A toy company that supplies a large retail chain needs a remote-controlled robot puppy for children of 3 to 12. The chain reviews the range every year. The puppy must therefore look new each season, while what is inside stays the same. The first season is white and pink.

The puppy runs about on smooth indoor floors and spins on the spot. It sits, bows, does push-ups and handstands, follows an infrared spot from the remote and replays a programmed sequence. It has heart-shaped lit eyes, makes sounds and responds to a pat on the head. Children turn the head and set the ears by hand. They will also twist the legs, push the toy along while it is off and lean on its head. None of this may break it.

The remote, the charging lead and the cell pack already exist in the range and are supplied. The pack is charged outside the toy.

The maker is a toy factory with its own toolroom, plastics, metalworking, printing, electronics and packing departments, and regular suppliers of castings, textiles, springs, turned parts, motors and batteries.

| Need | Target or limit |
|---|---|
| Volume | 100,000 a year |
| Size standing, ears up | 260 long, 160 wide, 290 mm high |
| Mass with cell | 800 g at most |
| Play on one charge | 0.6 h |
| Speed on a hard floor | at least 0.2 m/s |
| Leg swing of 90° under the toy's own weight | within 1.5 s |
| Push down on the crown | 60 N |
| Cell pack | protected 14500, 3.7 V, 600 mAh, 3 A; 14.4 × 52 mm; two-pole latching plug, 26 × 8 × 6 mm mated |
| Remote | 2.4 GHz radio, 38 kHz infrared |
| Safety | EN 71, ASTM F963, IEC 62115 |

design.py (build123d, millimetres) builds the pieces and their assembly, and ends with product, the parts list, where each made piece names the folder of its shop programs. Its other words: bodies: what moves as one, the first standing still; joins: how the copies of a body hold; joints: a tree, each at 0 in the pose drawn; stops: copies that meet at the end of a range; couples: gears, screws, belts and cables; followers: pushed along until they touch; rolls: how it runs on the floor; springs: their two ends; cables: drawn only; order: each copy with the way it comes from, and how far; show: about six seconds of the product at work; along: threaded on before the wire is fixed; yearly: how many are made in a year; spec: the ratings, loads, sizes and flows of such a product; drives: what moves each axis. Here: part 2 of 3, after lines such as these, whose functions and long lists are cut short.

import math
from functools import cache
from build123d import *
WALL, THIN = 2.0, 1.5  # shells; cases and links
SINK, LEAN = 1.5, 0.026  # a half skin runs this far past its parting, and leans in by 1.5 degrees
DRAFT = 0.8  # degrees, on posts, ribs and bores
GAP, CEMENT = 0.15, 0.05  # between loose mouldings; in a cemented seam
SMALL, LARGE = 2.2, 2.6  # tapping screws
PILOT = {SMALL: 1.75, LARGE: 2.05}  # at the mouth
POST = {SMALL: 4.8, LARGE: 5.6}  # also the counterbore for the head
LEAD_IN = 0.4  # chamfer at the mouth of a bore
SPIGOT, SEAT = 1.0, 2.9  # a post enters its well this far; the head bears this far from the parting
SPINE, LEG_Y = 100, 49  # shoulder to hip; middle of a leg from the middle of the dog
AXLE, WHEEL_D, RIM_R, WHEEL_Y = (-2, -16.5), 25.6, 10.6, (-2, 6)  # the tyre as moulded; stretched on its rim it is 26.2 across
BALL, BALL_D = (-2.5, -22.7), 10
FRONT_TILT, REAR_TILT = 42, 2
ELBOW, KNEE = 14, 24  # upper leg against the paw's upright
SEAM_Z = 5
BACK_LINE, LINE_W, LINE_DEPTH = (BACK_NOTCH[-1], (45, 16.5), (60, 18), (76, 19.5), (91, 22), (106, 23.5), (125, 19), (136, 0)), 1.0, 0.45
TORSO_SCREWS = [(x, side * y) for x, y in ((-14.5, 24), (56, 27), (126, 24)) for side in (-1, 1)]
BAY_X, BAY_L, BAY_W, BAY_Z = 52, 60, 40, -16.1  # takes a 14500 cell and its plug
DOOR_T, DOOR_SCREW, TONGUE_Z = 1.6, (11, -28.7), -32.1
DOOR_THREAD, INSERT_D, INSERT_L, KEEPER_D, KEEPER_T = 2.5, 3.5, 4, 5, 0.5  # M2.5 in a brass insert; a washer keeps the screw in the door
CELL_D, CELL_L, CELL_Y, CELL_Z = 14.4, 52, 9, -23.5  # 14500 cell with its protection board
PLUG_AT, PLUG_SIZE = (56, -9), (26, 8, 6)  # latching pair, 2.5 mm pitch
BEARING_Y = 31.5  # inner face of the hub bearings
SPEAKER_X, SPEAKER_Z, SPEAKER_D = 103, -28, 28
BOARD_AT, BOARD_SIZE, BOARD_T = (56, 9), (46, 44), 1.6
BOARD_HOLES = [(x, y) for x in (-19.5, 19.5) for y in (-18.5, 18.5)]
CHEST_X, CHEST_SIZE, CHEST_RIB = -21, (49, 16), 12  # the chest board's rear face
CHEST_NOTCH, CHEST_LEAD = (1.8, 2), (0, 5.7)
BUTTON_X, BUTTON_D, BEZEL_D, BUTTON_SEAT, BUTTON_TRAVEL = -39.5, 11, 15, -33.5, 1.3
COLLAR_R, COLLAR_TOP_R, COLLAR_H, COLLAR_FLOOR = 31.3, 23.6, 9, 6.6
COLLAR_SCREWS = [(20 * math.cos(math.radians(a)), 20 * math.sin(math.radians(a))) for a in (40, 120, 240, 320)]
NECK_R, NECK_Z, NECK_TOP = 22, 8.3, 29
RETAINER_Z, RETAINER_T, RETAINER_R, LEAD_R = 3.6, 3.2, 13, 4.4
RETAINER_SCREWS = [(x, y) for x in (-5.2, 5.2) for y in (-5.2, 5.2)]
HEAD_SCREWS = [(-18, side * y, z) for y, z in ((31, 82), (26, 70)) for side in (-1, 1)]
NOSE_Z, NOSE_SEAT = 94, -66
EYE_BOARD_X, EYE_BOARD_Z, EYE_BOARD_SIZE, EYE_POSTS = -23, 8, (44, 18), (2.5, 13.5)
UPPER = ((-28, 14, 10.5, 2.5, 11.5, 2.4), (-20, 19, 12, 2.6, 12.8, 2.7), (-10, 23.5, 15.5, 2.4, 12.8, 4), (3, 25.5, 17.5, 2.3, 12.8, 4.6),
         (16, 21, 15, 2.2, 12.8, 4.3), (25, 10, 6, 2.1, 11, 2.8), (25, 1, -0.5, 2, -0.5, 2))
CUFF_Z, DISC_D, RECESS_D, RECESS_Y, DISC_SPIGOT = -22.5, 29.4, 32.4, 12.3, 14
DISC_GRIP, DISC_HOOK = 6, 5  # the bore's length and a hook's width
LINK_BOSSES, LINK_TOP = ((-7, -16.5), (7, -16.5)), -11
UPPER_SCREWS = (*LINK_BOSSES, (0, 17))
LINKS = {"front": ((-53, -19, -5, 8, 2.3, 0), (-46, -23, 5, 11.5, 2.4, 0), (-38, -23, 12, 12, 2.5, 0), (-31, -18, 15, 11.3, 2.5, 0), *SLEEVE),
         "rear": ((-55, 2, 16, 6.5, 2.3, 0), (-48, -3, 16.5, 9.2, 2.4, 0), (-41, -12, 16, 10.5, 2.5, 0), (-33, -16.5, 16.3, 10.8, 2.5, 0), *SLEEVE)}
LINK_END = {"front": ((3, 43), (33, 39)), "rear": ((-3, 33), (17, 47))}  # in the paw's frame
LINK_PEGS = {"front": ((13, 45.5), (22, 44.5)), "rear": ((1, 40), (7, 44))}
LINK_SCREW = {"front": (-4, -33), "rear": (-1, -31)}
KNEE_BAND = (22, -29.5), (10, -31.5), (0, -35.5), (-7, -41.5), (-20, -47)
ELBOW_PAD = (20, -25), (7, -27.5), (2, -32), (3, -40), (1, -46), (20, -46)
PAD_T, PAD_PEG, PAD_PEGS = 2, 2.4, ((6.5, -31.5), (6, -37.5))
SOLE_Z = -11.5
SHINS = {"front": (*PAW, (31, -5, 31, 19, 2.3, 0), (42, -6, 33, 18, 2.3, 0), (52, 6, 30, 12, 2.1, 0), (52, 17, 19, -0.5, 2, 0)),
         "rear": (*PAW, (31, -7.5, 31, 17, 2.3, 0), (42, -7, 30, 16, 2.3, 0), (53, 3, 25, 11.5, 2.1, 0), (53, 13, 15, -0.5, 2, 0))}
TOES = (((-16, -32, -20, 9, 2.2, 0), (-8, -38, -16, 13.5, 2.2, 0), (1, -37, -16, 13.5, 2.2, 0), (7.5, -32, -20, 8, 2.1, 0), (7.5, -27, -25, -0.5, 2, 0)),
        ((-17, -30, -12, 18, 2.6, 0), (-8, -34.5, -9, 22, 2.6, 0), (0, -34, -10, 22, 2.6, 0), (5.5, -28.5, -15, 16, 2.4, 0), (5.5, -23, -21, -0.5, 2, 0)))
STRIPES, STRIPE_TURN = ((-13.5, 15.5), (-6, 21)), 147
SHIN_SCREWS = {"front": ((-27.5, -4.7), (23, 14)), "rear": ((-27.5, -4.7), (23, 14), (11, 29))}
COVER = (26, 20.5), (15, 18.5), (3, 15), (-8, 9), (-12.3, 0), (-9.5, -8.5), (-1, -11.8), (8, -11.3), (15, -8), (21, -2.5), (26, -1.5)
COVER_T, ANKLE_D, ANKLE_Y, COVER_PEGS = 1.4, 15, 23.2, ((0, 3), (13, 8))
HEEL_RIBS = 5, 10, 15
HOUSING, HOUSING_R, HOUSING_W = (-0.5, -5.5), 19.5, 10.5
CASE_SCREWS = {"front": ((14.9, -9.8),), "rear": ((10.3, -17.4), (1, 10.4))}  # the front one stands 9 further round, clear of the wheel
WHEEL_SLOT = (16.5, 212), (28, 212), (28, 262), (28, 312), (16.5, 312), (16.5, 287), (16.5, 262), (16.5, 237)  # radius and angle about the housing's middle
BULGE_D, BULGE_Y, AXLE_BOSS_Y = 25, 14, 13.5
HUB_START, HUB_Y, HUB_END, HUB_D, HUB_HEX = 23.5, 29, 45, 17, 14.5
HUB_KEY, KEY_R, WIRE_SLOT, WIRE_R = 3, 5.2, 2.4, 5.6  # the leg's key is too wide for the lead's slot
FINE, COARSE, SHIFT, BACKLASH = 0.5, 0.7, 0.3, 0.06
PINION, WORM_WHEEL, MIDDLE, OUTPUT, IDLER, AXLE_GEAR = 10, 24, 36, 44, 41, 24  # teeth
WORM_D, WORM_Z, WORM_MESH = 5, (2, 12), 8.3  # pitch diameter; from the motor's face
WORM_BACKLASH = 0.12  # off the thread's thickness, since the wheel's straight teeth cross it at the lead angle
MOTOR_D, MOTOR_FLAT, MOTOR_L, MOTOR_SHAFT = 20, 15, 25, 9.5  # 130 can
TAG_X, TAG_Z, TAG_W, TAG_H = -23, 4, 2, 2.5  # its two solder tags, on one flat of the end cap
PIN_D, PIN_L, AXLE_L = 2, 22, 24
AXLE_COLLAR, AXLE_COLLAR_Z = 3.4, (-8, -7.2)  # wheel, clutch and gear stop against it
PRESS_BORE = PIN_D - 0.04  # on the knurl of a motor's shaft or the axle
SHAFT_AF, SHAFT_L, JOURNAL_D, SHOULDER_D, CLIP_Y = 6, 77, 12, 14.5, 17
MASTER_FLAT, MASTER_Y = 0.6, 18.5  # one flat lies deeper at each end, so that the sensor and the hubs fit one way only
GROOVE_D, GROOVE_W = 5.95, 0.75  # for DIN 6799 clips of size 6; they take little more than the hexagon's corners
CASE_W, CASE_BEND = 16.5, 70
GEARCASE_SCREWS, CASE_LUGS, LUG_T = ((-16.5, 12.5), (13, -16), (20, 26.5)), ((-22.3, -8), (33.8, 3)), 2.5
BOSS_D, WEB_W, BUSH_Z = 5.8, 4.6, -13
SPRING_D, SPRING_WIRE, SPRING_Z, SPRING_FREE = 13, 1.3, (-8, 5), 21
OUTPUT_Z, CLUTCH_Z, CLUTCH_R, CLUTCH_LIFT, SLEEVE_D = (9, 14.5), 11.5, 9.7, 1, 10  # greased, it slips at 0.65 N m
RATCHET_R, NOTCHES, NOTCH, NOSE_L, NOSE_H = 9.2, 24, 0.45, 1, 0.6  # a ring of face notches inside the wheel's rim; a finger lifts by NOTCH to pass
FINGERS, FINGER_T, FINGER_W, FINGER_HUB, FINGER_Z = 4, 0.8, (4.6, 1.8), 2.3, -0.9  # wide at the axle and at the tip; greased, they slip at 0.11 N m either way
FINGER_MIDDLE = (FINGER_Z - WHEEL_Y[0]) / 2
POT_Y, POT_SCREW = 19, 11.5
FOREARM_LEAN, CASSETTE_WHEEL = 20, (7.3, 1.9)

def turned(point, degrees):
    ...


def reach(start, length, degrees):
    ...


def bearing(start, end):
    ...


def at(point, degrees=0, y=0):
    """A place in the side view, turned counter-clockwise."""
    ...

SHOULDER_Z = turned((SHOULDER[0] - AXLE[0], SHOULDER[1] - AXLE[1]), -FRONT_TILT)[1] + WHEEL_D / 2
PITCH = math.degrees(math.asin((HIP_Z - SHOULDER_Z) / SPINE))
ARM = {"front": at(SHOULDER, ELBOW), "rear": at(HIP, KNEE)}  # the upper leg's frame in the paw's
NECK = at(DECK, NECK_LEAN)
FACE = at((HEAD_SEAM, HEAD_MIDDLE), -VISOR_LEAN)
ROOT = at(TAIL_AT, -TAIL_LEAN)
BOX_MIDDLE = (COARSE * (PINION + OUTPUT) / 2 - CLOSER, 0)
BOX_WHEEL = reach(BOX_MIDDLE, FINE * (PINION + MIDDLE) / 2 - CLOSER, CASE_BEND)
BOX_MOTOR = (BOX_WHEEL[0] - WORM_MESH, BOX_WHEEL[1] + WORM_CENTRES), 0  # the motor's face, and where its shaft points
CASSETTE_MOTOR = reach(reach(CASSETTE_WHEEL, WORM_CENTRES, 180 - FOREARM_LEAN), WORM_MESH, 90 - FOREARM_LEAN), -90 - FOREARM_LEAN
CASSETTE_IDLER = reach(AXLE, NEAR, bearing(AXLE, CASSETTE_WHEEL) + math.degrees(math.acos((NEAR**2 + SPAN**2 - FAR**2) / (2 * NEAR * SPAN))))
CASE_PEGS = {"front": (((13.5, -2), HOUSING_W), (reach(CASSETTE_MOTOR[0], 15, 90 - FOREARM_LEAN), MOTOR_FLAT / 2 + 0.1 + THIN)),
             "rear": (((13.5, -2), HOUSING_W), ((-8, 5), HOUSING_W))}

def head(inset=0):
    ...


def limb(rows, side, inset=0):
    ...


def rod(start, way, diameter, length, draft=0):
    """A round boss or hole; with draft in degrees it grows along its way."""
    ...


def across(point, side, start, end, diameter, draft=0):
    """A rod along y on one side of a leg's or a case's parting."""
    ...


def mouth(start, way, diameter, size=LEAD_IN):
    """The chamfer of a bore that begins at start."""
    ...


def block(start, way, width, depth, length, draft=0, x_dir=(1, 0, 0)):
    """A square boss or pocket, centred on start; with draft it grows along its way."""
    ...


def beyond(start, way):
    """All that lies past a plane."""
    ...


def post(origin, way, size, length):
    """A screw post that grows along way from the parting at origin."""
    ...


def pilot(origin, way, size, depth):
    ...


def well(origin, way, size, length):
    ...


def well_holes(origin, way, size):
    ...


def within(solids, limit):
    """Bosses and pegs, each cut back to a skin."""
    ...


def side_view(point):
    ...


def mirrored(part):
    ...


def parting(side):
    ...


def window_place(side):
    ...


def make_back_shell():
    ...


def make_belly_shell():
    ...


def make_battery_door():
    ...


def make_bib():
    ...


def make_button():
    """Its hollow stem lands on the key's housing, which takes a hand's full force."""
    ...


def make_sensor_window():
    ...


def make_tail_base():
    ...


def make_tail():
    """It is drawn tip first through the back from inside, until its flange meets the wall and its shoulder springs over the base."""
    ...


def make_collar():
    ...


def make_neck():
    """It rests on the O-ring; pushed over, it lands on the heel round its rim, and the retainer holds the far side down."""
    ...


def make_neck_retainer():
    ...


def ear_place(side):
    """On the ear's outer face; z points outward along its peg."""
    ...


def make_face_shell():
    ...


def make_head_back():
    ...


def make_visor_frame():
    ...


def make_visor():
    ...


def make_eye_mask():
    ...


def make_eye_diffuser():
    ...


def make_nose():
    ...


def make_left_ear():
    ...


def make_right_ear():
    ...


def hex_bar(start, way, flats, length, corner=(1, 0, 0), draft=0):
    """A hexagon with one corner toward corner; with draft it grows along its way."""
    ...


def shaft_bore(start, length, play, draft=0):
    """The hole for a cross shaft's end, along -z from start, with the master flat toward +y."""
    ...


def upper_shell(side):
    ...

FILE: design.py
@cache
def make_leg_disc():
    """It snaps in over the hub's screw, and a blade in the ring gap prises it out."""
    r, tube = DISC_D / 2, DISC_SPIGOT / 2 - 0.05
    with BuildPart() as hooks:
        with BuildSketch(Plane.XZ):
            z = -DISC_GRIP - 0.1
            Polygon((tube, 0), (tube, z), (tube + 0.5, z), (tube + 0.5, z - 0.7), (tube - 0.3, z - 2.1), (tube - 1, z - 2.1), (tube - 1.15, 0), align=None)
        revolve(axis=Axis.Z)
        Box(DISC_D, DISC_HOOK, DISC_D, mode=Mode.INTERSECT)
    with BuildPart() as disc:
        with BuildSketch(Plane.XZ):
            with BuildLine():
                ThreePointArc((0, 2.7), (6.5, 2.6), (r - 2, 2.3))
                Polyline((r - 2, 2.3), (r - 0.1, 1.2), (r, 0), (tube, 0), (tube, -2.8), (tube - 0.4, -3.6), (tube - 1.2, -3.6), (tube - 1.3, 0.8), (0, 0.8), (0, 2.7))
            make_face()
        revolve(axis=Axis.Z)
        add(block((0, 0, 0), (0, 0, -1), DISC_D, DISC_HOOK + 2, 4, 1), mode=Mode.SUBTRACT)
        add(hooks.part)
    return disc.part


def link_end(leg, grow=0, lean=0):
    """What lies below the link's open end, in the paw's frame."""
    a, b = LINK_END[leg]
    x, z = turned((1, 0), bearing(a, b) - 90)
    return beyond((a[0] + x * grow, 0, a[1] + z * grow), (x, lean, z))


def knee_band(side):
    with BuildPart() as ridge:
        with BuildSketch(Plane.XZ):
            with BuildLine():
                edge = Spline(KNEE_BAND)
                Polyline(edge @ 1, (KNEE_BAND[-1][0], CUFF_Z - 0.4), (KNEE_BAND[0][0], CUFF_Z - 0.4), edge @ 0)
            make_face()
        extrude(amount=20, both=True)
        add(limb(LINKS["rear"], side, -0.7), mode=Mode.INTERSECT)
        add(limb(SHINS["rear"], side, -0.3).moved(ARM["rear"].inverse()), mode=Mode.SUBTRACT)
    return ridge.part


def link_pegs(leg, side, diameter, start=6):
    return [across(p, side, start, 20, diameter, DRAFT) for p in LINK_PEGS[leg]]


@cache
def link_half(leg, side):
    rows, way, screw, to_arm = LINKS[leg], (0, side, 0), side_view(LINK_SCREW[leg]), ARM[leg].inverse()
    with BuildPart() as boss:
        add((post if side < 0 else well)(screw, way, SMALL, 15))
        add(limb(rows, side, 0.6), mode=Mode.INTERSECT)
    with BuildPart() as link:
        add(limb(rows, side))
        if leg == "rear":
            add(knee_band(side))
        add(limb(rows, side, THIN), mode=Mode.SUBTRACT)
        split(bisect_by=parting(side))
        split(bisect_by=Plane((0, 0, LINK_TOP), z_dir=(0, -side * LEAN, -1)))
        add(link_end(leg, lean=side * LEAN).moved(to_arm), mode=Mode.SUBTRACT)
        add(boss.part)
        add([across(p, side, 0.5, 15, POST[SMALL] + 2.8, DRAFT) for p in LINK_BOSSES] + [peg.moved(to_arm) for peg in link_pegs(leg, side, 3.5, 2)], mode=Mode.SUBTRACT)
        add(pilot(screw, way, SMALL, 8) if side < 0 else well_holes(screw, way, SMALL), mode=Mode.SUBTRACT)
        if leg == "front":
            add([across(p, side, 5, 15, PAD_PEG + 0.1) for p in PAD_PEGS], mode=Mode.SUBTRACT)
    return link.part


@cache
def elbow_pad(side):
    with BuildPart() as pad:
        with BuildSketch(Plane.XZ):
            with BuildLine():
                edge = Spline(ELBOW_PAD[1:-1])
                Polyline(edge @ 1, ELBOW_PAD[-1], ELBOW_PAD[0], edge @ 0)
            make_face()
        extrude(amount=20, dir=(0, side, 0))
        add(limb(LINKS["front"], side, -PAD_T), mode=Mode.INTERSECT)
        add([limb(LINKS["front"], side, -CEMENT), limb(SHINS["front"], side, -0.3).moved(ARM["front"].inverse())], mode=Mode.SUBTRACT)
        add(within([across(p, side, 7.5, 15, PAD_PEG) for p in PAD_PEGS], limb(LINKS["front"], side, -PAD_T / 2)))
    return pad.part


def sole(side, rise=0):
    return beyond((0, 0, SOLE_Z + rise), (0, side * LEAN, -1))


def link_port(leg, side, grow=0):
    with BuildPart() as port:
        add(limb(LINKS[leg], side, -GAP - grow).moved(ARM[leg]))
        add(link_end(leg, 0.2 + grow), mode=Mode.SUBTRACT)
    return port.part


def housing_port(leg, side, grow=0):
    ports = [across(HOUSING, side, -1, HOUSING_W + 0.2 + grow, 2 * (HOUSING_R + 0.25 + grow), -1)]
    if leg == "front" and side < 0:
        ports.append(across(CASSETTE_IDLER, side, -1, BULGE_Y + 0.2 + grow, BULGE_D + 0.9 + 2 * grow, -1))
    return ports


@cache
def shin_shell(leg, side):
    rows, way, screws = SHINS[leg], (0, side, 0), [side_view(p) for p in SHIN_SCREWS[leg]]
    with BuildPart() as room:
        add([limb(lobe, side, WALL) for lobe in (rows, *TOES)])
        add(sole(side, WALL), mode=Mode.SUBTRACT)
    with BuildPart() as toe_boss:
        add((post if side < 0 else well)(screws[0], way, SMALL, 25))
        add(limb(TOES[1], side, 0.7), mode=Mode.INTERSECT)
    with BuildPart() as bosses:
        add([(post if side < 0 else well)(p, way, SMALL, 25) for p in screws[1:]] + link_pegs(leg, side, 3.4))
        for p, y in CASE_PEGS[leg]:
            add([across(p, side, y, 25, 4.4, DRAFT), across(p, side, y - 1.4, y + 1, 3)])
        add(limb(rows, side, 0.7), mode=Mode.INTERSECT)
    with BuildPart() as stripes:
        with BuildSketch(Plane.XZ):
            for p in STRIPES:
                SlotCenterPoint(reach(p, 10, STRIPE_TURN), p, 1.8)
        extrude(amount=25, dir=way)
        add(limb(rows, side, LINE_DEPTH), mode=Mode.SUBTRACT)
    with BuildPart() as shell:
        add([limb(lobe, side) for lobe in (rows, *TOES)])
        add(sole(side), mode=Mode.SUBTRACT)
        add(room.part, mode=Mode.SUBTRACT)
        split(bisect_by=parting(side))
        add(stripes.part, mode=Mode.SUBTRACT)
        add([link_port(leg, side), *housing_port(leg, side)], mode=Mode.SUBTRACT)
        add([toe_boss.part, bosses.part])
        add([across(p, side, 12, 25, 3.1) for p in COVER_PEGS], mode=Mode.SUBTRACT)
        if side < 0:
            add([hole for p in screws for hole in pilot(p, way, SMALL, 9)], mode=Mode.SUBTRACT)
        else:
            add([hole for p in screws for hole in well_holes(p, way, SMALL)], mode=Mode.SUBTRACT)
    return shell.part


@cache
def ankle_cover(side):
    rows, way = SHINS["front"], (0, side, 0)
    with BuildPart() as ribs:
        with BuildSketch(Plane.XZ):
            with Locations([(34, z) for z in HEEL_RIBS]):
                SlotOverall(22, 3.6, rotation=-10)
        extrude(amount=20, dir=way)
        add(limb(rows, side, -COVER_T - 0.9), mode=Mode.INTERSECT)
    with BuildPart() as cover:
        with BuildSketch(Plane.XZ):
            with BuildLine():
                edge = Spline(COVER)
                Polyline(edge @ 1, (40, COVER[-1][1]), (40, COVER[0][1]), edge @ 0)
            make_face()
        extrude(amount=25, dir=way)
        add(limb(rows, side, -COVER_T), mode=Mode.INTERSECT)
        add([ribs.part, across((0, 0), side, ANKLE_Y, 15, ANKLE_D - 0.6, 8)])
        add(limb(rows, side, -0.08), mode=Mode.SUBTRACT)
        add(housing_port("rear", side), mode=Mode.SUBTRACT)
        add(within([across(p, side, y, 25, 3) for p, y in zip(COVER_PEGS, (18.6, 17))], limb(rows, side, -COVER_T / 2)))
    return cover.part


def motor_bed(motor, side, wall):
    """The 130 can's seat, or with a wall the box round it."""
    length, top = MOTOR_L + 0.4 + 2 * wall, MOTOR_FLAT / 2 + 0.1 + wall
    with BuildPart() as bed:
        add(rod((-MOTOR_L - 3, 0, 0), (1, 0, 0), MOTOR_D + 0.2 + 2 * wall, MOTOR_L + 6))
        add(block((-MOTOR_L / 2, -side, 0), (0, side, 0), length, 30, top + 1, -DRAFT), mode=Mode.INTERSECT)
    return bed.part.moved(at(*motor))


def motor_ports(motor, grow=0):
    """Seats for the can's two bosses, and room for the worm."""
    sizes = (-MOTOR_L - 3, 10.2, 4), (-1, 6.15, 3), (1.7, 7, WORM_Z[1] - 1.2)
    return [rod((x, 0, 0), (1, 0, 0), d + 2 * grow, length).moved(at(*motor)) for x, d, length in sizes]


def tag_window(motor):
    """Room for the tags, their capacitor and the lead, open to the rear; it is in the closing half only, so the motor lies one way round."""
    return block((TAG_X - 1.3, -1, 0), (0, 1, 0), 8, 2 * TAG_Z + 4, MOTOR_FLAT / 2 + TAG_H + 2.2, -DRAFT).moved(at(*motor))


def drum(side, inset=0):
    """A housing half's outer shape, or with an inset its hollow."""
    body = across(HOUSING, side, -1 - inset, HOUSING_W - inset, 2 * (HOUSING_R - inset), -1)
    return body.fillet(2.5 - inset, [body.edges().sort_by(Axis.Y)[-(side > 0)]])


def case_bosses(leg, side):
    return within([(post if side < 0 else well)(side_view(p), (0, side, 0), SMALL, 12) for p in CASE_SCREWS[leg]], drum(side, 0.6))


def case_fixings(leg, side):
    """Screw holes of a housing half, and the holes for the shin's pegs."""
    way = (0, side, 0)
    holes = [across(p, side, y - 1.6, y + 1, 3.1) for p, y in CASE_PEGS[leg]]
    return holes + [hole for p in CASE_SCREWS[leg] for hole in (pilot(side_view(p), way, SMALL, 7) if side < 0 else well_holes(side_view(p), way, SMALL))]


def axle_gear_room():
    return across(AXLE, -1, -1, 8.4, FINE * (AXLE_GEAR + 2) + 1.4, -DRAFT)


@cache
def cassette_half(side):
    way = (0, side, 0)
    with BuildPart() as case:
        add([drum(side), motor_bed(CASSETTE_MOTOR, side, THIN), across(AXLE, side, AXLE_BOSS_Y, 10, 6, 6)])
        if side < 0:
            bulge = across(CASSETTE_IDLER, side, HOUSING_W - THIN, BULGE_Y, BULGE_D, -1)
            add(bulge.fillet(1.8, [bulge.edges().sort_by(Axis.Y)[0]]))
            add(across(CASSETTE_IDLER, side, 8, BULGE_Y - THIN, BULGE_D - 7, -20), mode=Mode.SUBTRACT)
        add([drum(side, THIN), motor_bed(CASSETTE_MOTOR, side, 0), tag_window(CASSETTE_MOTOR) if side > 0 else axle_gear_room()], mode=Mode.SUBTRACT)
        split(bisect_by=parting(side))
        add(block((0.85, 0, 2.5), way, 1.3, 16, HOUSING_W - 1, DRAFT).moved(at(*CASSETTE_MOTOR)))  # carries the motor's nose
        add([across(AXLE, side, 8.2, 10, 5), *case_bosses("front", side)])
        if side < 0:
            add([across(CASSETTE_WHEEL, side, 8.5, BULGE_Y - 1, 4.4, DRAFT), across(CASSETTE_IDLER, side, 8.2, BULGE_Y - 1, 4.4, DRAFT)])
        else:
            add([across(CASSETTE_WHEEL, side, 5.2, 9.7, 4.3, DRAFT), across(CASSETTE_IDLER, side, 0.2, 9.7, 4, DRAFT)] + [across(p, side, 9.7, 12.3, 4.4) for p in (CASSETTE_WHEEL, CASSETTE_IDLER)])
        add([*motor_ports(CASSETTE_MOTOR), wheel_slot(side), *case_fixings("front", side)], mode=Mode.SUBTRACT)
        add([across(p, side, PIN_L / 2 + 0.1, 0, PIN_D, 0.6) for p in (CASSETTE_WHEEL, CASSETTE_IDLER)] + [across(AXLE, side, 8, AXLE_L / 2 + 0.3, PIN_D + 0.2)], mode=Mode.SUBTRACT)
        bores = (CASSETTE_WHEEL, 8.5 if side < 0 else 5.2, LEAD_IN), (CASSETTE_IDLER, 8.2 if side < 0 else 0.2, LEAD_IN), (AXLE, 8.2, LEAD_IN * (1 if side > 0 else 2))
        add([mouth((x, side * y, z), way, PIN_D + 0.2, size) for (x, z), y, size in bores], mode=Mode.SUBTRACT)
    return case.part


def wheel_slot(side):
    with BuildPart() as slot:
        with BuildSketch(Plane.XZ):
            Polygon(*(reach(HOUSING, radius, angle) for radius, angle in WHEEL_SLOT), align=None)
        extrude(amount=abs(WHEEL_Y[side > 0]) + 0.6, dir=(0, side, 0), taper=1)
    return slot.part


def ball_seat(grow=0):
    return Solid.make_sphere(BALL_D / 2 + 0.2 + grow).moved(at(BALL))


@cache
def ball_half(side):
    way = (0, side, 0)
    with BuildPart() as case:
        add(drum(side))
        add(drum(side, THIN), mode=Mode.SUBTRACT)
        add([rod((BALL[0], 0, BALL[1] - 3.2), (0, 0, 1), 12.6, 2.4, 20), block((BALL[0], -side, BALL[1] + BALL_D / 2 + 1), way, 9, 1.6, HOUSING_W, DRAFT)])
        split(bisect_by=parting(side))
        add(case_bosses("rear", side))
        add([ball_seat(), *case_fixings("rear", side)], mode=Mode.SUBTRACT)
    return case.part


def detents(count, start, end, grow=0):
    """The fingers' noses from one radius to another, or grown the notches for them, with flanks of 45 degrees."""
    tip, land = FINGER_T / 2 + NOSE_H + grow, 0.15
    half = (land, -tip), (land + NOSE_H + grow, -FINGER_T / 2), (land + NOSE_H + grow, FINGER_T / 2), (land, tip)
    with BuildPart() as nose:
        with BuildSketch(Plane.YZ.offset(start)):
            with Locations((0, FINGER_MIDDLE)):
                Polygon(*half, *((-y, -z) for y, z in half), align=None)
        extrude(amount=end - start)
    return [nose.part.rotate(Axis.Z, 360 * k / count) for k in range(count)]


@cache
def make_wheel():
    """Loose on its axle, and driven through the ring of notches on its web."""
    low, high, r, hub = -WHEEL_Y[1], -WHEEL_Y[0], RIM_R, AXLE_COLLAR_Z[1]
    ring, crest = RATCHET_R - NOSE_L - 0.6, FINGER_MIDDLE - FINGER_T / 2 - NOSE_H + NOTCH
    with BuildPart() as wheel:
        with BuildSketch(Plane.XZ):
            Polygon((0, hub), (2.5, hub), (2.6, low + 3), (r - 1.4, low + 3), (r - 1.3, low), (r, low), (r + 0.12, high), (RATCHET_R + 0.05, high), (RATCHET_R, crest), (ring, crest),
                    (ring - 0.2, FINGER_Z - 0.2), (2.5, FINGER_Z - 0.2), (2.4, FINGER_Z), (0, FINGER_Z), align=None)
        revolve(axis=Axis.Z)
        add(detents(NOTCHES, ring - 0.3, RATCHET_R - 0.05, 0.03), mode=Mode.SUBTRACT)
        add(bore(hub, FINGER_Z, PIN_D + 0.2), mode=Mode.SUBTRACT)
    return wheel.part


@cache
def make_wheel_clutch():
    """Pressed on the axle, either face first. Its fingers lift along the axle when a child forces the wheel, forward or back, against the locking worm."""
    outside, top, (root, tip) = RATCHET_R - 0.3, -WHEEL_Y[0], FINGER_W
    under, over = FINGER_MIDDLE - FINGER_T / 2, FINGER_MIDDLE + FINGER_T / 2
    with BuildPart() as clutch:
        with BuildSketch(Plane.XZ) as section:
            Polygon((0, FINGER_Z), (FINGER_HUB, FINGER_Z), (FINGER_HUB, under), (RATCHET_R, under), (RATCHET_R, over), (FINGER_HUB, over), (FINGER_HUB, top), (0, top), align=None)
            fillet([v for v in section.vertices().group_by(Axis.X)[1] if FINGER_Z + 0.1 < v.Y < top - 0.1], FINGER_T / 2)
        revolve(axis=Axis.Z)
        with BuildSketch(Plane.XY.offset(FINGER_Z)) as star:
            with PolarLocations(0, FINGERS):
                Polygon((0, -root / 2), (outside, -tip / 2), (outside, tip / 2), (0, root / 2), align=None)
            fillet(star.vertices().sort_by_distance((0, 0, 0))[:FINGERS], 1)
        extrude(amount=top - FINGER_Z, mode=Mode.INTERSECT)
        add(detents(FINGERS, outside - NOSE_L, outside))
        add(bore(FINGER_Z, top, PRESS_BORE), mode=Mode.SUBTRACT)
    return clutch.part


@cache
def make_tyre():
    with BuildPart() as tyre:
        with BuildSketch(Plane.XY.offset(-WHEEL_Y[1])):
            Circle(WHEEL_D / 2)
            Circle(RIM_R - 0.3, mode=Mode.SUBTRACT)  # stretched 3.5% on the rim
            with PolarLocations(WHEEL_D / 2, 36):
                Rectangle(1.2, 0.8, mode=Mode.SUBTRACT)
        extrude(amount=WHEEL_Y[1] - WHEEL_Y[0])
    return tyre.part


@cache
def make_axle():
    with BuildPart() as axle:
        Cylinder(PIN_D / 2, AXLE_L)
        chamfer(axle.edges().filter_by(GeomType.CIRCLE), 0.3)
        add(tube(*AXLE_COLLAR_Z, AXLE_COLLAR))
    return axle.part


@cache
def make_leg_hub():
    """The wheel motor's lead is laid from above into its open slot, plug and all; the keyway below clocks the leg."""
    start, flange, journal = HUB_START - HUB_Y, BEARING_Y - 0.2 - HUB_Y, LEG_Y - UPPER[3][4] - HUB_Y - 0.1
    end, socket, up, down = HUB_END - HUB_Y, SHAFT_L / 2 - HUB_Y, (0, 0, 1), (0, 0, -1)
    with BuildPart() as hub:
        add([rod((0, 0, 0), down, 2 * SHAFT_AF, -start, -DRAFT), rod((0, 0, 0), up, HUB_D + 4, flange), rod((0, 0, flange), up, HUB_D, journal - flange, -DRAFT)])
        with BuildSketch(Plane.XY.offset(journal)):
            RegularPolygon(HUB_HEX / 2, 6, major_radius=False)
        extrude(amount=end - journal, taper=DRAFT)
        chamfer(hub.edges().group_by(Axis.Z)[-1], 0.5)
        add([block((0, WIRE_R + 2.8, flange), way, WIRE_SLOT, 8, length, DRAFT) for way, length in ((up, end), (down, flange - start))], mode=Mode.SUBTRACT)
        add(block((0, -KEY_R - 2.4, flange + 2), up, HUB_KEY - 0.1, 5, end, 0.55), mode=Mode.SUBTRACT)
        add([rod((side * x, y, z), up, 2, end, 0.55) for side in (-1, 1) for x, y, z in ((5.8, 0, flange), (3.5, 3.5, socket + 1), (3.5, -3.5, socket + 1))], mode=Mode.SUBTRACT)  # cored to an even wall
        add([shaft_bore(socket, socket - start, 0, 0.55), rod((0, 0, start), up, SHAFT_AF + 1.4, 1, -45), *pilot((0, 0, end - SPIGOT), down, LARGE, 8)], mode=Mode.SUBTRACT)
    return hub.part


# ================================================================ gears and gearboxes; a gear's z points to the gear side of its case
def teeth(module, count, shift, z):
    """An involute outline of 20 degrees at height z, with a tooth on the x axis."""
    angle, r = math.radians(20), module * count / 2
    base, tip, root = r * math.cos(angle), r + module * (shift + (0.9 if count == PINION else 1)), r - module * (1.35 - shift)
    involute = lambda a: math.tan(a) - a
    half = lambda radius: math.degrees((math.pi / 2 + 2 * shift * math.tan(angle) - BACKLASH / module) / count + involute(angle) - involute(math.acos(min(base / radius, 1))))
    point = lambda radius, degrees: Vector(*reach((0, 0), radius, degrees), z)
    start, edges = max(base, root), []
    for k in range(count):
        middle = 360 * k / count
        for way in (-1, 1):
            edges.append(Edge.make_three_point_arc(*(point(radius, middle + way * half(radius)) for radius in (start, (start + tip) / 2, tip))))
            if root < start:
                edges.append(Edge.make_line(point(root, middle + way * half(start)), point(start, middle + way * half(start))))
        edges.append(Edge.make_three_point_arc(*(point(tip, middle + way * half(tip)) for way in (-1, 0, 1))))
        edges.append(Edge.make_line(point(root, middle + half(start)), point(root, middle + 360 / count - half(start))))
    return Face(Wire(edges))


def tube(low, high, diameter, draft=0):
    return rod((0, 0, low), (0, 0, 1), diameter, high - low, draft)


def bore(low, high, diameter):
    """A gear's bore, chamfered at both ends."""
    return [tube(low, high, diameter), mouth((0, 0, low), (0, 0, 1), diameter, 0.3), mouth((0, 0, high), (0, 0, -1), diameter, 0.3)]


@cache
def make_worm():
    lead, r = math.pi * FINE, WORM_D / 2
    tip, root = r + FINE, r - 1.25 * FINE
    half = lambda radius: 360 / lead * (lead / 4 - WORM_BACKLASH / 2 - (radius - r) * math.tan(math.radians(20)))
    point = lambda radius, degrees: Vector(*reach((0, 0), radius, degrees), WORM_Z[0])
    flanks = [Edge.make_spline([point(radius, way * half(radius)) for radius in (tip + (root - tip) * k / 6 for k in range(7))]) for way in (-1, 1)]
    lands = [Edge.make_three_point_arc(point(radius, -half(radius)), point(radius, middle), point(radius, half(radius))) for radius, middle in ((tip, 0), (root, 180))]
    turn = Solid.extrude_linear_with_rotation(Face(Wire(flanks + lands)), (0, 0, WORM_Z[0]), (0, 0, lead / 2), 180)
    with BuildPart() as worm:
        add([turn.moved(Pos(0, 0, k * lead / 2) * Rot(0, 0, 180 * k)) for k in range(12)])
        with BuildSketch(Plane.XZ):  # the thread runs out in a chamfer at each end
            for z, way in ((WORM_Z[0], 1), (WORM_Z[0] + 6 * lead, -1)):
                Polygon((root - 0.3, z - way * 0.1), (tip + 0.2, z - way * 0.1), (tip + 0.2, z + way * 1.5), align=None)
        revolve(axis=Axis.Z, mode=Mode.SUBTRACT)
        add([tube(0, MOTOR_SHAFT, PRESS_BORE), mouth((0, 0, WORM_Z[0]), (0, 0, 1), PRESS_BORE, 0.3)], mode=Mode.SUBTRACT)  # blind: the shaft's end is the press's stop
    return worm.part


@cache
def make_worm_wheel():
    with BuildPart() as gear:
        extrude(teeth(FINE, WORM_WHEEL, 0, -1.75), amount=3.5, dir=(0, 0, 1))
        extrude(teeth(FINE, PINION, SHIFT, 1.75), amount=6.55, dir=(0, 0, 1))
        add(tube(-5, -1.75, 4.2, 1))
        add(bore(-5, 8.3, PIN_D + 0.2), mode=Mode.SUBTRACT)
    return gear.part


@cache
def make_middle_gear():
    with BuildPart() as gear:
        extrude(teeth(FINE, MIDDLE, -SHIFT, 3.2), amount=3.5, dir=(0, 0, 1))
        extrude(teeth(COARSE, PINION, SHIFT, 6.7), amount=7.9, dir=(0, 0, 1))
        add(tube(0.4, 3.2, 4.4, 1))
        add(bore(0.4, 14.6, PIN_D + 0.2), mode=Mode.SUBTRACT)
    return gear.part


@cache
def make_idler():
    with BuildPart() as gear:
        extrude(teeth(FINE, IDLER, -SHIFT, 5), amount=3, dir=(0, 0, 1))
        add(tube(0, 5, 4.1, 1))
        add(bore(0, 8, PIN_D + 0.2), mode=Mode.SUBTRACT)
    return gear.part


@cache
def make_axle_gear():
    with BuildPart() as gear:
        extrude(teeth(FINE, AXLE_GEAR, SHIFT, 5), amount=3, dir=(0, 0, 1))
        add(tube(-WHEEL_Y[0], 5, 5, 1))
        add(bore(-WHEEL_Y[0], 8, PRESS_BORE), mode=Mode.SUBTRACT)
    return gear.part


def clutch_teeth(grow=0):
    """Eight face teeth with flanks of 45 degrees, on the dog's inner face."""
    with BuildPart() as crown:
        with BuildSketch(Plane.YZ.offset(CLUTCH_R - 1.4 - grow)):
            tip = CLUTCH_Z - CLUTCH_LIFT - grow
            Polygon((-1.6 - grow, CLUTCH_Z), (-0.6, tip), (0.6, tip), (1.6 + grow, CLUTCH_Z), align=None)
        extrude(amount=2.8 + 2 * grow)
    return [crown.part.rotate(Axis.Z, 45 * k) for k in range(8)]


def clutch_sleeve(play=0):
    return tube(SPRING_Z[1] - 4, CLUTCH_Z, SLEEVE_D + play, 0.55)


@cache
def make_output_gear():
    """Under overload it climbs the dog's teeth, sliding along the dog's round sleeve against the spring."""
    low, high = OUTPUT_Z
    with BuildPart() as gear:
        extrude(teeth(COARSE, OUTPUT, -SHIFT, low), amount=high - low, dir=(0, 0, 1))
        add(tube(SPRING_Z[1], low, SPRING_D + 0.4, 1))
        add([tube(CLUTCH_Z, high, 24.6), clutch_sleeve(0.15), *clutch_teeth(0.03)], mode=Mode.SUBTRACT)
    return gear.part


@cache
def make_clutch_dog():
    """Fixed on the hexagon against its clip; its outer end is the shaft's journal."""
    with BuildPart() as dog:
        add([clutch_sleeve(), tube(CLUTCH_Z, CLUTCH_Z + WALL, 23), tube(CLUTCH_Z + WALL, CASE_W - THIN - 0.2, SHOULDER_D), tube(CLUTCH_Z + WALL, CLIP_Y, JOURNAL_D), *clutch_teeth()])
        chamfer(dog.edges().group_by(Axis.Z)[-1], LEAD_IN)
        add(hex_bar((0, 0, 0), (0, 0, 1), SHAFT_AF + 0.1, CLIP_Y), mode=Mode.SUBTRACT)
    return dog.part


@cache
def make_spring_bush():
    with BuildPart() as bush:
        add([tube(-CLIP_Y, -14, JOURNAL_D), tube(THIN + 0.2 - CASE_W, BUSH_Z, SHOULDER_D), tube(BUSH_Z, SPRING_Z[0], SPRING_D + 0.4, -DRAFT),
             tube(SPRING_Z[0], SPRING_Z[0] + 3, SPRING_D - 2 * SPRING_WIRE - 0.4, -1)])
        chamfer(bush.edges().group_by(Axis.Z)[0], LEAD_IN)
        add(hex_bar((0, 0, -CLIP_Y), (0, 0, 1), SHAFT_AF + 0.1, 14), mode=Mode.SUBTRACT)
    return bush.part


@cache
def make_clutch_spring():
    with BuildPart() as spring:
        with BuildSketch():
            Circle(SPRING_D / 2)
            Circle(SPRING_D / 2 - SPRING_WIRE, mode=Mode.SUBTRACT)
        extrude(amount=SPRING_Z[1] - SPRING_Z[0])
    return spring.part


@cache
def make_cross_shaft():
    r = SHAFT_AF / 2
    with BuildPart() as shaft:
        with BuildSketch(Plane.XY.offset(-SHAFT_L / 2)):
            RegularPolygon(SHAFT_AF / 2, 6, major_radius=False)
        extrude(amount=SHAFT_L)
        with BuildSketch(Plane.XZ):  # lead-in chamfers and the clips' grooves
            for way in (-1, 1):
                Polygon((r - 0.3, way * SHAFT_L / 2), (r + 0.7, way * SHAFT_L / 2), (r + 0.7, way * (SHAFT_L / 2 - 1)), align=None)
                with Locations((GROOVE_D / 2 + 1, way * (CLIP_Y + 0.35))):
                    Rectangle(2, GROOVE_W)
        revolve(axis=Axis.Z, mode=Mode.SUBTRACT)
        add([block((0, r + 1 - MASTER_FLAT, way * MASTER_Y), (0, 0, way), 2 * SHAFT_AF, 2, SHAFT_L / 2) for way in (-1, 1)], mode=Mode.SUBTRACT)
    return shaft.part


GEAR_ROOMS = ((0, 0), 33), (BOX_MIDDLE, 19.8), (BOX_WHEEL, 13.8)
BOX_PINS = (BOX_MIDDLE, -17.5), (BOX_WHEEL, -12.6)  # y of each pin's end on the gear side


def gearcase_boss(point, side):
    """A screw boss on a web that runs into the case: toward the cross shaft, or down over the worm's tube."""
    high, (angle, length) = 7.5 if side < 0 else SEAT, (-90, 9) if point[1] > BOX_MOTOR[0][1] else (bearing(point, (0, 0)), 6)
    return [across(point, side, -1, high, BOSS_D, -1), block((length / 2, -side, 0), (0, side, 0), length, WEB_W, high + 1, -1).moved(at(point, angle))]

@cache
def gearcase_half(side):
    way, inner = (0, side, 0), CASE_W - THIN
    with BuildPart() as case:
        add([across(p, side, -1, CASE_W, d + 2 * THIN, -1) for p, d in GEAR_ROOMS])
        add([motor_bed(BOX_MOTOR, side, THIN), rod((0, 0, 0), (1, 0, 0), 10, WORM_Z[1] + 2).moved(at(*BOX_MOTOR))])
        add([solid for p in GEARCASE_SCREWS for solid in gearcase_boss(p, side)])
        add([block((x + (2 if x < 0 else -1), -side, z + LUG_T / 2), way, 10 if x < 0 else 8, LUG_T, 4) for x, z in CASE_LUGS])
        add([across(p, side, -2, inner, d, -1) for p, d in GEAR_ROOMS] + [motor_bed(BOX_MOTOR, side, 0), *motor_ports(BOX_MOTOR)], mode=Mode.SUBTRACT)
        split(bisect_by=parting(side))
        if side < 0:
            add([across(BOX_MIDDLE, side, 14.8, 18.7, 4.4, -DRAFT), across(BOX_WHEEL, side, 8.5, inner + 0.5, 4.2, DRAFT)] + [across(p, side, -SPIGOT + 0.1, 1, 3.8) for p in GEARCASE_SCREWS])
            add([across(p, side, -1, 6.3, PILOT[SMALL], -DRAFT) for p in GEARCASE_SCREWS], mode=Mode.SUBTRACT)
        else:
            add([across(BOX_MIDDLE, side, 0, inner + 0.5, 4.1, DRAFT), across(BOX_WHEEL, side, 5.2, inner + 0.5, 4.2, DRAFT), across((POT_SCREW, 0), side, POT_Y, inner + 0.5, POST[SMALL], 1),
                 across((POT_SCREW, 0), side, inner - 2.5, inner + 0.5, POST[SMALL], 1)])
            add([across(p, side, 0, depth, d) for p in GEARCASE_SCREWS for depth, d in ((SPIGOT, 3.95), (4, SMALL + 0.2))] + [across((POT_SCREW, 0), side, POT_Y + 0.1, inner - 1.5, PILOT[SMALL], -DRAFT)], mode=Mode.SUBTRACT)
            add([tag_window(BOX_MOTOR), *(mouth(side_view(p), way, 3.95, 0.3) for p in GEARCASE_SCREWS)], mode=Mode.SUBTRACT)
        add([across(p, 1, y - 0.1, y + PIN_L + 0.1, PIN_D + 0.05) for p, y in BOX_PINS] + [across((0, 0), side, 14, 18, JOURNAL_D + 0.25)], mode=Mode.SUBTRACT)
        bores = (BOX_MIDDLE, 14.8 if side < 0 else 0, PIN_D + 0.05), (BOX_WHEEL, 8.5 if side < 0 else 5.2, PIN_D + 0.05), ((0, 0), inner, JOURNAL_D + 0.25)
        add([*lug_holes(), *(mouth((x, side * y, z), way, d) for (x, z), y, d in bores)], mode=Mode.SUBTRACT)
    return case.part


def lug_holes(grow=0):
    return [rod((x, 0, z - 0.5), (0, 0, 1), SMALL + 0.2 + 2 * grow, LUG_T + 1) for x, z in CASE_LUGS]


# ================================================================ the halves, by name
def make_upper_leg_outer():
    return upper_shell(-1)


def make_upper_leg_inner():
    return upper_shell(1)


def make_left_elbow_pad():
    return elbow_pad(-1)


def make_right_elbow_pad():
    return mirrored(elbow_pad(-1))


def make_left_ankle_cover():
    return ankle_cover(-1)


def make_right_ankle_cover():
    return mirrored(ankle_cover(-1))


def make_gearcase():
    return gearcase_half(-1)


def make_gearcase_lid():
    return gearcase_half(1)


def make_left_elbow_link_outer():
    return link_half("front", -1)


def make_right_elbow_link_outer():
    return mirrored(link_half("front", -1))


def make_left_elbow_link_inner():
    return link_half("front", 1)


def make_right_elbow_link_inner():
    return mirrored(link_half("front", 1))


def make_left_knee_link_outer():
    return link_half("rear", -1)


def make_right_knee_link_outer():
    return mirrored(link_half("rear", -1))


def make_left_knee_link_inner():
    return link_half("rear", 1)


def make_right_knee_link_inner():
    return mirrored(link_half("rear", 1))


def make_left_forearm_outer():
    return shin_shell("front", -1)


def make_right_forearm_outer():
    return mirrored(shin_shell("front", -1))


def make_left_forearm_inner():
    return shin_shell("front", 1)


def make_right_forearm_inner():
    return mirrored(shin_shell("front", 1))


def make_left_shank_outer():
    return shin_shell("rear", -1)


def make_right_shank_outer():
    return mirrored(shin_shell("rear", -1))


def make_left_shank_inner():
    return shin_shell("rear", 1)


def make_right_shank_inner():
    return mirrored(shin_shell("rear", 1))


def make_left_wheel_case_outer():
    return cassette_half(-1)


def make_right_wheel_case_outer():
    return mirrored(cassette_half(-1))


def make_left_wheel_case_inner():
    return cassette_half(1)


def make_right_wheel_case_inner():
    return mirrored(cassette_half(1))


def make_left_ball_case_outer():
    return ball_half(-1)


def make_right_ball_case_outer():
    return mirrored(ball_half(-1))


def make_left_ball_case_inner():
    return ball_half(1)


def make_right_ball_case_inner():
    return mirrored(ball_half(1))


# ================================================================ boards
def board(size, holes):
    with BuildPart() as plate:
        with BuildSketch():
            RectangleRounded(*size, 2)
            for hole in holes:
                with Locations(hole):
                    Circle(SMALL / 2 + 0.1, mode=Mode.SUBTRACT)
        extrude(amount=BOARD_T)
    return plate.part


def make_main_board():
    return board(BOARD_SIZE, BOARD_HOLES)


def make_eye_board():
    return board(EYE_BOARD_SIZE, [(0, z - EYE_BOARD_Z) for z in EYE_POSTS])


def make_chest_board():
    with BuildPart() as plate:
        add(board(CHEST_SIZE, []))
        with BuildSketch():  # notches that straddle the belly's ribs
            with Locations([(s * CHEST_RIB, -CHEST_SIZE[1] / 2) for s in (-1, 1)]):
                Rectangle(CHEST_NOTCH[0], 2 * CHEST_NOTCH[1])
        extrude(amount=BOARD_T, mode=Mode.SUBTRACT)
    return plate.part


# ================================================================ bought parts
def make_screw(size, length):
    head, high, tip, point = {SMALL: (4.2, 1.8, 0.2, 0.8 * SMALL), LARGE: (4.9, 2.15, 0.2, 0.8 * LARGE), DOOR_THREAD: (5, 2.1, 0.95, 0.3)}[size]
    with BuildPart() as screw:
        with BuildSketch(Plane.XZ):
            Polygon((0, -length), (tip, -length), (size / 2, point - length), (size / 2, 0), (head / 2, 0), (head / 2, 0.58 * high), (head / 3, high), (0, high), align=None)
        revolve(axis=Axis.Z)
        with BuildSketch(Plane.XY.offset(high)):
            for angle in (0, 90):
                Rectangle(size, 0.5, rotation=angle)
        extrude(amount=-0.9, mode=Mode.SUBTRACT)
    return screw.part


def make_keeper():
    with BuildPart() as washer:
        add(tube(0, KEEPER_T, KEEPER_D))
        add(tube(0, KEEPER_T, DOOR_THREAD), mode=Mode.SUBTRACT)
    return washer.part


def make_insert():
    with BuildPart() as insert:
        add(tube(-INSERT_L, 0, INSERT_D))
        add(tube(-INSERT_L, 0, DOOR_THREAD), mode=Mode.SUBTRACT)
    return insert.part


def make_motor_can():
    with BuildPart() as can:
        with BuildSketch():
            Circle(MOTOR_D / 2)
            Rectangle(MOTOR_D + 1, MOTOR_FLAT, mode=Mode.INTERSECT)
        extrude(amount=-MOTOR_L)
        add([tube(-MOTOR_L - 2, -MOTOR_L, 10), tube(0, 1.6, 6)])
        add(tube(-MOTOR_L, 2, 2.06), mode=Mode.SUBTRACT)
        add([block((side * TAG_Z, MOTOR_FLAT / 2, TAG_X), (0, 1, 0), 0.4, TAG_W, TAG_H) for side in (-1, 1)])
        add([rod((0, MOTOR_FLAT / 2, TAG_X), (0, 1, 0), 4, 2), rod((-TAG_Z, MOTOR_FLAT / 2 + 1, TAG_X), (1, 0, 0), 0.5, 2 * TAG_Z)])  # the capacitor across the tags
    return can.part


def make_motor_shaft():
    with BuildPart() as shaft:
        add(tube(0.1 - MOTOR_L, MOTOR_SHAFT, 2))
    return shaft.part


def make_pot_body():
    with BuildPart() as pot:
        add(tube(0, 3, 16))
        with BuildSketch():
            SlotCenterPoint((POT_SCREW - 3, 0), (POT_SCREW, 0), 5.5)
            with Locations((POT_SCREW, 0)):
                Circle(SMALL / 2 + 0.1, mode=Mode.SUBTRACT)
        extrude(amount=THIN)
        add(tube(0, 3, 9.1), mode=Mode.SUBTRACT)
    return pot.part


def make_pot_rotor():
    with BuildPart() as rotor:
        add(tube(0, 3, 9))
        add(shaft_bore(3, 3, 0.05), mode=Mode.SUBTRACT)
    return rotor.part


def make_pin():
    with BuildPart() as pin:
        add(tube(0, PIN_L, PIN_D))
        chamfer(pin.edges().filter_by(GeomType.CIRCLE), 0.2)
    return pin.part


def make_clip():
    with BuildPart() as clip:
        with BuildSketch():
            Circle(6)
            Circle(3, mode=Mode.SUBTRACT)
            Rectangle(7, 5.2, align=(Align.MIN, Align.CENTER), mode=Mode.SUBTRACT)
        extrude(amount=0.7)
    return clip.part


def make_ball():
    with BuildPart() as ball:
        Sphere(BALL_D / 2)
    return ball.part


def make_o_ring():
    with BuildPart() as ring:
        Torus(16, 1)
    return ring.part


def make_cell():
    with BuildPart() as cell:
        Cylinder(CELL_D / 2, CELL_L)
        fillet(cell.edges().filter_by(GeomType.CIRCLE), 1)
    return cell.part


def make_plug():
    with BuildPart() as plug:
        Box(*PLUG_SIZE)
        with Locations((0, 0, -PLUG_SIZE[2] / 2 - 0.75)):
            Box(14, 3, 1.5)
    return plug.part


def make_speaker():
    with BuildPart() as speaker:
        with BuildSketch(Plane.XZ):
            Polygon((0, 1.5), (12, 0.3), (12, 0), (SPEAKER_D / 2, 0), (SPEAKER_D / 2, 2.2), (8, 3.6), (7, 3.6), (7, 5.5), (0, 5.5), align=None)
        revolve(axis=Axis.Z)
    return speaker.part


def make_key_body():
    with BuildPart() as key:
        Box(6, 6, 5 - BUTTON_TRAVEL, align=(Align.CENTER, Align.CENTER, Align.MIN))
        add(tube(2.5 - BUTTON_TRAVEL, 4, 3.6), mode=Mode.SUBTRACT)
    return key.part


def make_key_plunger():
    with BuildPart() as plunger:
        add(tube(2.5, 5, 3.5))
    return plunger.part


def make_touch_foil():
    with BuildPart() as foil:
        add(block((3, 0, 115), (0, 0, 1), 14, 24, 20))
        add(head(WALL + CEMENT), mode=Mode.INTERSECT)
        add(head(WALL + 0.25), mode=Mode.SUBTRACT)
    return foil.part


# ================================================================ places
BODY = at((0, SHOULDER_Z), PITCH)
BOXES = [BODY, BODY * Pos(SPINE, 0, 0)]
SWINGS = [ELBOW - FRONT_TILT - PITCH, KNEE - REAR_TILT - PITCH]  # each pair of upper legs against its gearbox
SIDES = (-1, 1)  # left, right
ARMS = [box * at((0, 0), swing, side * LEG_Y) for box, swing in zip(BOXES, SWINGS) for side in SIDES]
PAWS = [arm * ARM[leg].inverse() for arm, leg in zip(ARMS, ("front", "front", "rear", "rear"))]
TURNED_ARMS = [arm * Rot(0, 0, 90 + 90 * side) for arm, side in zip(ARMS, SIDES * 2)]


def spindle(point, degrees=0, side=-1, y=0):
    """A place whose z runs along y toward one side."""
    return at(point, degrees, y) * Rot(-side * 90, 0, 0)


def meshed(centre, count, spin, other, other_count):
    """The angle at which a gear's mate stands, so that a tooth meets a gap."""
    line = bearing(centre, other)
    return line + 180 + 180 / other_count + (line - spin) * count / other_count


def worm_place(motor, wheel, spin):
    (start, heading), lead, step = motor, math.pi * FINE, 360 / WORM_WHEEL
    toward = bearing(wheel, reach(start, WORM_MESH, heading))
    way = round(math.cos(math.radians(toward + 90 - heading)))
    tooth = WORM_MESH + way * lead * (((spin - toward) / step + 0.5) % 1 - 0.5)
    return at(*motor) * Rot(0, 90, 0) * Rot(0, 0, 90 + 90 * way - 360 * (tooth + lead / 2 - WORM_Z[0]) / lead)


def screw_at(frame, origin, outward):
    return frame * Location(Plane(origin, z_dir=outward))


MIDDLE_SPINS = [meshed((0, 0), OUTPUT, swing, BOX_MIDDLE, PINION) for swing in SWINGS]
IDLER_SPIN = meshed(AXLE, AXLE_GEAR, 0, CASSETTE_IDLER, IDLER)
# frame, gear side, motor, worm wheel and its angle: shoulders, hips, left and right wheel
TRAINS = [(box, -1, BOX_MOTOR, BOX_WHEEL, meshed(BOX_MIDDLE, MIDDLE, spin, BOX_WHEEL, PINION)) for box, spin in zip(BOXES, MIDDLE_SPINS)]
TRAINS += [(paw, side, CASSETTE_MOTOR, CASSETTE_WHEEL, meshed(CASSETTE_IDLER, IDLER, IDLER_SPIN, CASSETTE_WHEEL, PINION)) for paw, side in zip(PAWS, SIDES)]
SHAFTS = [box * spindle((0, 0), swing) for box, swing in zip(BOXES, SWINGS)]
AXLES = [paw * spindle(AXLE, 0, side) for paw, side in zip(PAWS, SIDES)]
CHEST = BODY * Location(Plane((CHEST_X, 0, SEAM_Z), x_dir=(0, -1, 0), z_dir=(-1, 0, 0)))
EYES = BODY * FACE * Location(Plane((EYE_BOARD_X + BOARD_T, 0, EYE_BOARD_Z), x_dir=(0, -1, 0), z_dir=(-1, 0, 0)))
EARS = [BODY * Location(ear_place(side)) for side in SIDES]
DOOR = screw_at(BODY, (DOOR_SCREW[0], 0, DOOR_SCREW[1]), (0, 0, -1))
MOTORS = [frame * at(*motor) * Rot(90 + 90 * side, 0, 0) for frame, side, motor, _, _ in TRAINS]  # x along the shaft, y toward the tags


def leg_screws(frames, points):
    return [screw_at(frame, (x, -side * SEAT, z), (0, -side, 0)) for frame, side in zip(frames, SIDES * 2) for x, z in points]


if __name__ == "__main__":
    short, long, large = make_screw(SMALL, 6.5), make_screw(SMALL, 8), make_screw(LARGE, 8)
    assembly = Compound(children=[
        BODY * make_belly_shell(),  # Belly shell-1
        BODY * make_back_shell(),  # Back shell-1
        BODY * make_battery_door(),  # Battery door-1
        BODY * make_bib(),  # Bib-1
        BODY * Location(Plane((BUTTON_X, 0, SEAM_Z), z_dir=(-1, 0, 0))) * make_button(),  # Button-1
        *[BODY * Location(window_place(side)) * make_sensor_window() for side in SIDES],  # Sensor window
        BODY * ROOT * make_tail_base(),  # Tail base-1
        BODY * ROOT * make_tail(),  # Tail-1
        BODY * NECK * make_collar(),  # Collar-1
        BODY * NECK * make_neck(),  # Neck-1
        BODY * NECK * Pos(0, 0, RETAINER_Z) * make_neck_retainer(),  # Neck retainer-1
        BODY * NECK * Pos(0, 0, (COLLAR_FLOOR + NECK_Z) / 2) * make_o_ring(),  # Neck O-ring-1
        BODY * make_face_shell(),  # Face shell-1
        BODY * make_head_back(),  # Head back-1
        BODY * FACE * make_visor_frame(),  # Visor frame-1
        BODY * FACE * make_visor(),  # Visor-1
        BODY * FACE * make_eye_mask(),  # Eye mask-1
        BODY * FACE * make_eye_diffuser(),  # Eye diffuser-1
        EYES * make_eye_board(),  # Eye board-1
        BODY * make_nose(),  # Nose-1
        BODY * make_touch_foil(),  # Touch foil-1
        EARS[0] * make_left_ear(),  # Left ear-1
        EARS[1] * make_right_ear(),  # Right ear-1
        BODY * Pos(BOARD_AT[0], 0, BOARD_AT[1]) * make_main_board(),  # Main board-1
        CHEST * make_chest_board(),  # Chest board-1
        CHEST * Pos(0, 0, BOARD_T) * make_key_body(),  # Key switch-1
        CHEST * Pos(0, 0, BOARD_T) * make_key_plunger(),  # Key plunger-1
        BODY * Pos(SPEAKER_X, 0, SPEAKER_Z) * make_speaker(),  # Speaker-1
        BODY * Pos(BAY_X, CELL_Y, CELL_Z) * Rot(0, 90, 0) * make_cell(),  # Cell-1
        BODY * Pos(*PLUG_AT, BAY_Z - PLUG_SIZE[2] / 2 - 0.05) * make_plug(),  # Cell plug-1
        *[box * make_gearcase() for box in BOXES],  # Gearcase
        *[box * make_gearcase_lid() for box in BOXES],  # Gearcase lid
        *[shaft * make_cross_shaft() for shaft in SHAFTS],  # Cross shaft
        *[shaft * make_output_gear() for shaft in SHAFTS],  # Output gear
        *[shaft * make_clutch_dog() for shaft in SHAFTS],  # Clutch dog
        *[shaft * Pos(0, 0, SPRING_Z[0]) * make_clutch_spring() for shaft in SHAFTS],  # Clutch spring
        *[shaft * make_spring_bush() for shaft in SHAFTS],  # Spring bush
        *[shaft * Pos(0, 0, z) * make_clip() for shaft in SHAFTS for z in (CLIP_Y, -CLIP_Y - 0.7)],  # E-clip
        *[box * spindle(BOX_MIDDLE, spin) * make_middle_gear() for box, spin in zip(BOXES, MIDDLE_SPINS)],  # Middle gear
        *[box * spindle((0, 0), 0, 1, POT_Y) * make_pot_body() for box in BOXES],  # Angle sensor
        *[box * spindle((0, 0), swing + 180, 1, POT_Y) * make_pot_rotor() for box, swing in zip(BOXES, SWINGS)],  # Sensor rotor
        *[box * spindle((0, 0), swing + 90 + 90 * side, side, side * HUB_Y) * make_leg_hub() for box, swing in zip(BOXES, SWINGS) for side in SIDES],  # Leg hub
        *[motor * Rot(0, 90, 0) * make_motor_can() for motor in MOTORS],  # Motor
        *[motor * Rot(0, 90, 0) * make_motor_shaft() for motor in MOTORS],  # Motor shaft
        *[frame * worm_place(motor, wheel, spin) * make_worm() for frame, _, motor, wheel, spin in TRAINS],  # Worm
        *[frame * spindle(wheel, spin, side) * make_worm_wheel() for frame, side, _, wheel, spin in TRAINS],  # Worm wheel
        *[box * spindle(p, 0, 1, y) * make_pin() for box in BOXES for p, y in BOX_PINS],  # Gear pin
        *[paw * spindle(p, 0, 1, -PIN_L / 2) * make_pin() for paw in PAWS[:2] for p in (CASSETTE_IDLER, CASSETTE_WHEEL)],  # Gear pin
        *[paw * spindle(CASSETTE_IDLER, IDLER_SPIN, side) * make_idler() for paw, side in zip(PAWS, SIDES)],  # Idler
        *[axle * make_axle() for axle in AXLES],  # Axle
        *[axle * make_axle_gear() for axle in AXLES],  # Axle gear
        *[axle * make_wheel() for axle in AXLES],  # Wheel
        *[axle * make_wheel_clutch() for axle in AXLES],  # Wheel clutch
        *[axle * make_tyre() for axle in AXLES],  # Tyre
        *[paw * at(BALL) * make_ball() for paw in PAWS[2:]],  # Ball
        *[arm * make_upper_leg_outer() for arm in TURNED_ARMS],  # Upper leg outer
        *[arm * make_upper_leg_inner() for arm in TURNED_ARMS],  # Upper leg inner
        *[arm * spindle((0, 0), 0, -1, -RECESS_Y) * make_leg_disc() for arm in TURNED_ARMS],  # Leg disc
        *[arm * make_left_elbow_pad() for arm in ARMS[:2]],  # Left elbow pad
        *[arm * make_right_elbow_pad() for arm in ARMS[:2]],  # Right elbow pad
        *[paw * make_left_ankle_cover() for paw in PAWS],  # Left ankle cover
        *[paw * make_right_ankle_cover() for paw in PAWS],  # Right ankle cover
        ARMS[0] * make_left_elbow_link_outer(),  # Left elbow link outer-1
        ARMS[0] * make_left_elbow_link_inner(),  # Left elbow link inner-1
        ARMS[1] * make_right_elbow_link_outer(),  # Right elbow link outer-1
        ARMS[1] * make_right_elbow_link_inner(),  # Right elbow link inner-1
        PAWS[0] * make_left_forearm_outer(),  # Left forearm outer-1
        PAWS[0] * make_left_forearm_inner(),  # Left forearm inner-1
        PAWS[1] * make_right_forearm_outer(),  # Right forearm outer-1
        PAWS[1] * make_right_forearm_inner(),  # Right forearm inner-1
        PAWS[0] * make_left_wheel_case_outer(),  # Left wheel case outer-1
        PAWS[0] * make_left_wheel_case_inner(),  # Left wheel case inner-1
        PAWS[1] * make_right_wheel_case_outer(),  # Right wheel case outer-1
        PAWS[1] * make_right_wheel_case_inner(),  # Right wheel case inner-1
        ARMS[2] * make_left_knee_link_outer(),  # Left knee link outer-1
        ARMS[2] * make_left_knee_link_inner(),  # Left knee link inner-1
        ARMS[3] * make_right_knee_link_outer(),  # Right knee link outer-1
        ARMS[3] * make_right_knee_link_inner(),  # Right knee link inner-1
        PAWS[2] * make_left_shank_outer(),  # Left shank outer-1
        PAWS[2] * make_left_shank_inner(),  # Left shank inner-1
        PAWS[3] * make_right_shank_outer(),  # Right shank outer-1
        PAWS[3] * make_right_shank_inner(),  # Right shank inner-1
        PAWS[2] * make_left_ball_case_outer(),  # Left ball case outer-1
        PAWS[2] * make_left_ball_case_inner(),  # Left ball case inner-1
        PAWS[3] * make_right_ball_case_outer(),  # Right ball case outer-1
        PAWS[3] * make_right_ball_case_inner(),  # Right ball case inner-1
        *[screw_at(BODY, (x, y, SEAM_Z - SEAT), (0, 0, -1)) * large for x, y in TORSO_SCREWS],  # Torso screw
        *[screw_at(BODY, (x + SEAT, y, z), (1, 0, 0)) * long for x, y, z in HEAD_SCREWS],  # Head screw
        *[screw_at(arm, (0, LEG_Y - HUB_END - WALL, 0), (0, -1, 0)) * large for arm in TURNED_ARMS],  # Hub screw
        *[place * long for place in leg_screws(ARMS, UPPER_SCREWS)],  # Upper leg screw
        *[place * long for k, leg in ((0, "front"), (2, "rear")) for place in leg_screws(ARMS[k:k + 2], [LINK_SCREW[leg]])],  # Link screw
        *[place * long for k, leg in ((0, "front"), (2, "rear")) for place in leg_screws(PAWS[k:k + 2], SHIN_SCREWS[leg])],  # Shin screw
        *[place * long for k, leg in ((0, "front"), (2, "rear")) for place in leg_screws(PAWS[k:k + 2], CASE_SCREWS[leg])],  # Housing screw
        *[screw_at(box, (x, SEAT, z), (0, 1, 0)) * long for box in BOXES for x, z in GEARCASE_SCREWS],  # Gearcase screw
        *[screw_at(box, (x, 0, z + LUG_T), (0, 0, 1)) * long for box in BOXES for x, z in CASE_LUGS],  # Lug screw
        *[screw_at(box, (POT_SCREW, POT_Y + THIN, 0), (0, 1, 0)) * short for box in BOXES],  # Sensor screw
        *[screw_at(BODY, (BOARD_AT[0] + x, y, BOARD_AT[1] + BOARD_T), (0, 0, 1)) * short for x, y in BOARD_HOLES],  # Board screw
        *[screw_at(EYES, (0, z - EYE_BOARD_Z, 0), (0, 0, -1)) * short for z in EYE_POSTS],  # Board screw
        *[screw_at(BODY * NECK, (*p, -WALL), (0, 0, -1)) * short for p in COLLAR_SCREWS],  # Collar screw
        *[screw_at(BODY * NECK, (*p, RETAINER_Z - RETAINER_T), (0, 0, -1)) * make_screw(LARGE, 10) for p in RETAINER_SCREWS],  # Retainer screw
        screw_at(BODY, (NOSE_SEAT + 1.8, 0, NOSE_Z), (1, 0, 0)) * long,  # Nose screw-1
        DOOR * Pos(0, 0, THIN) * make_screw(DOOR_THREAD, 8),  # Door screw-1
        DOOR * Pos(0, 0, -KEEPER_T) * make_keeper(),  # Retaining washer-1
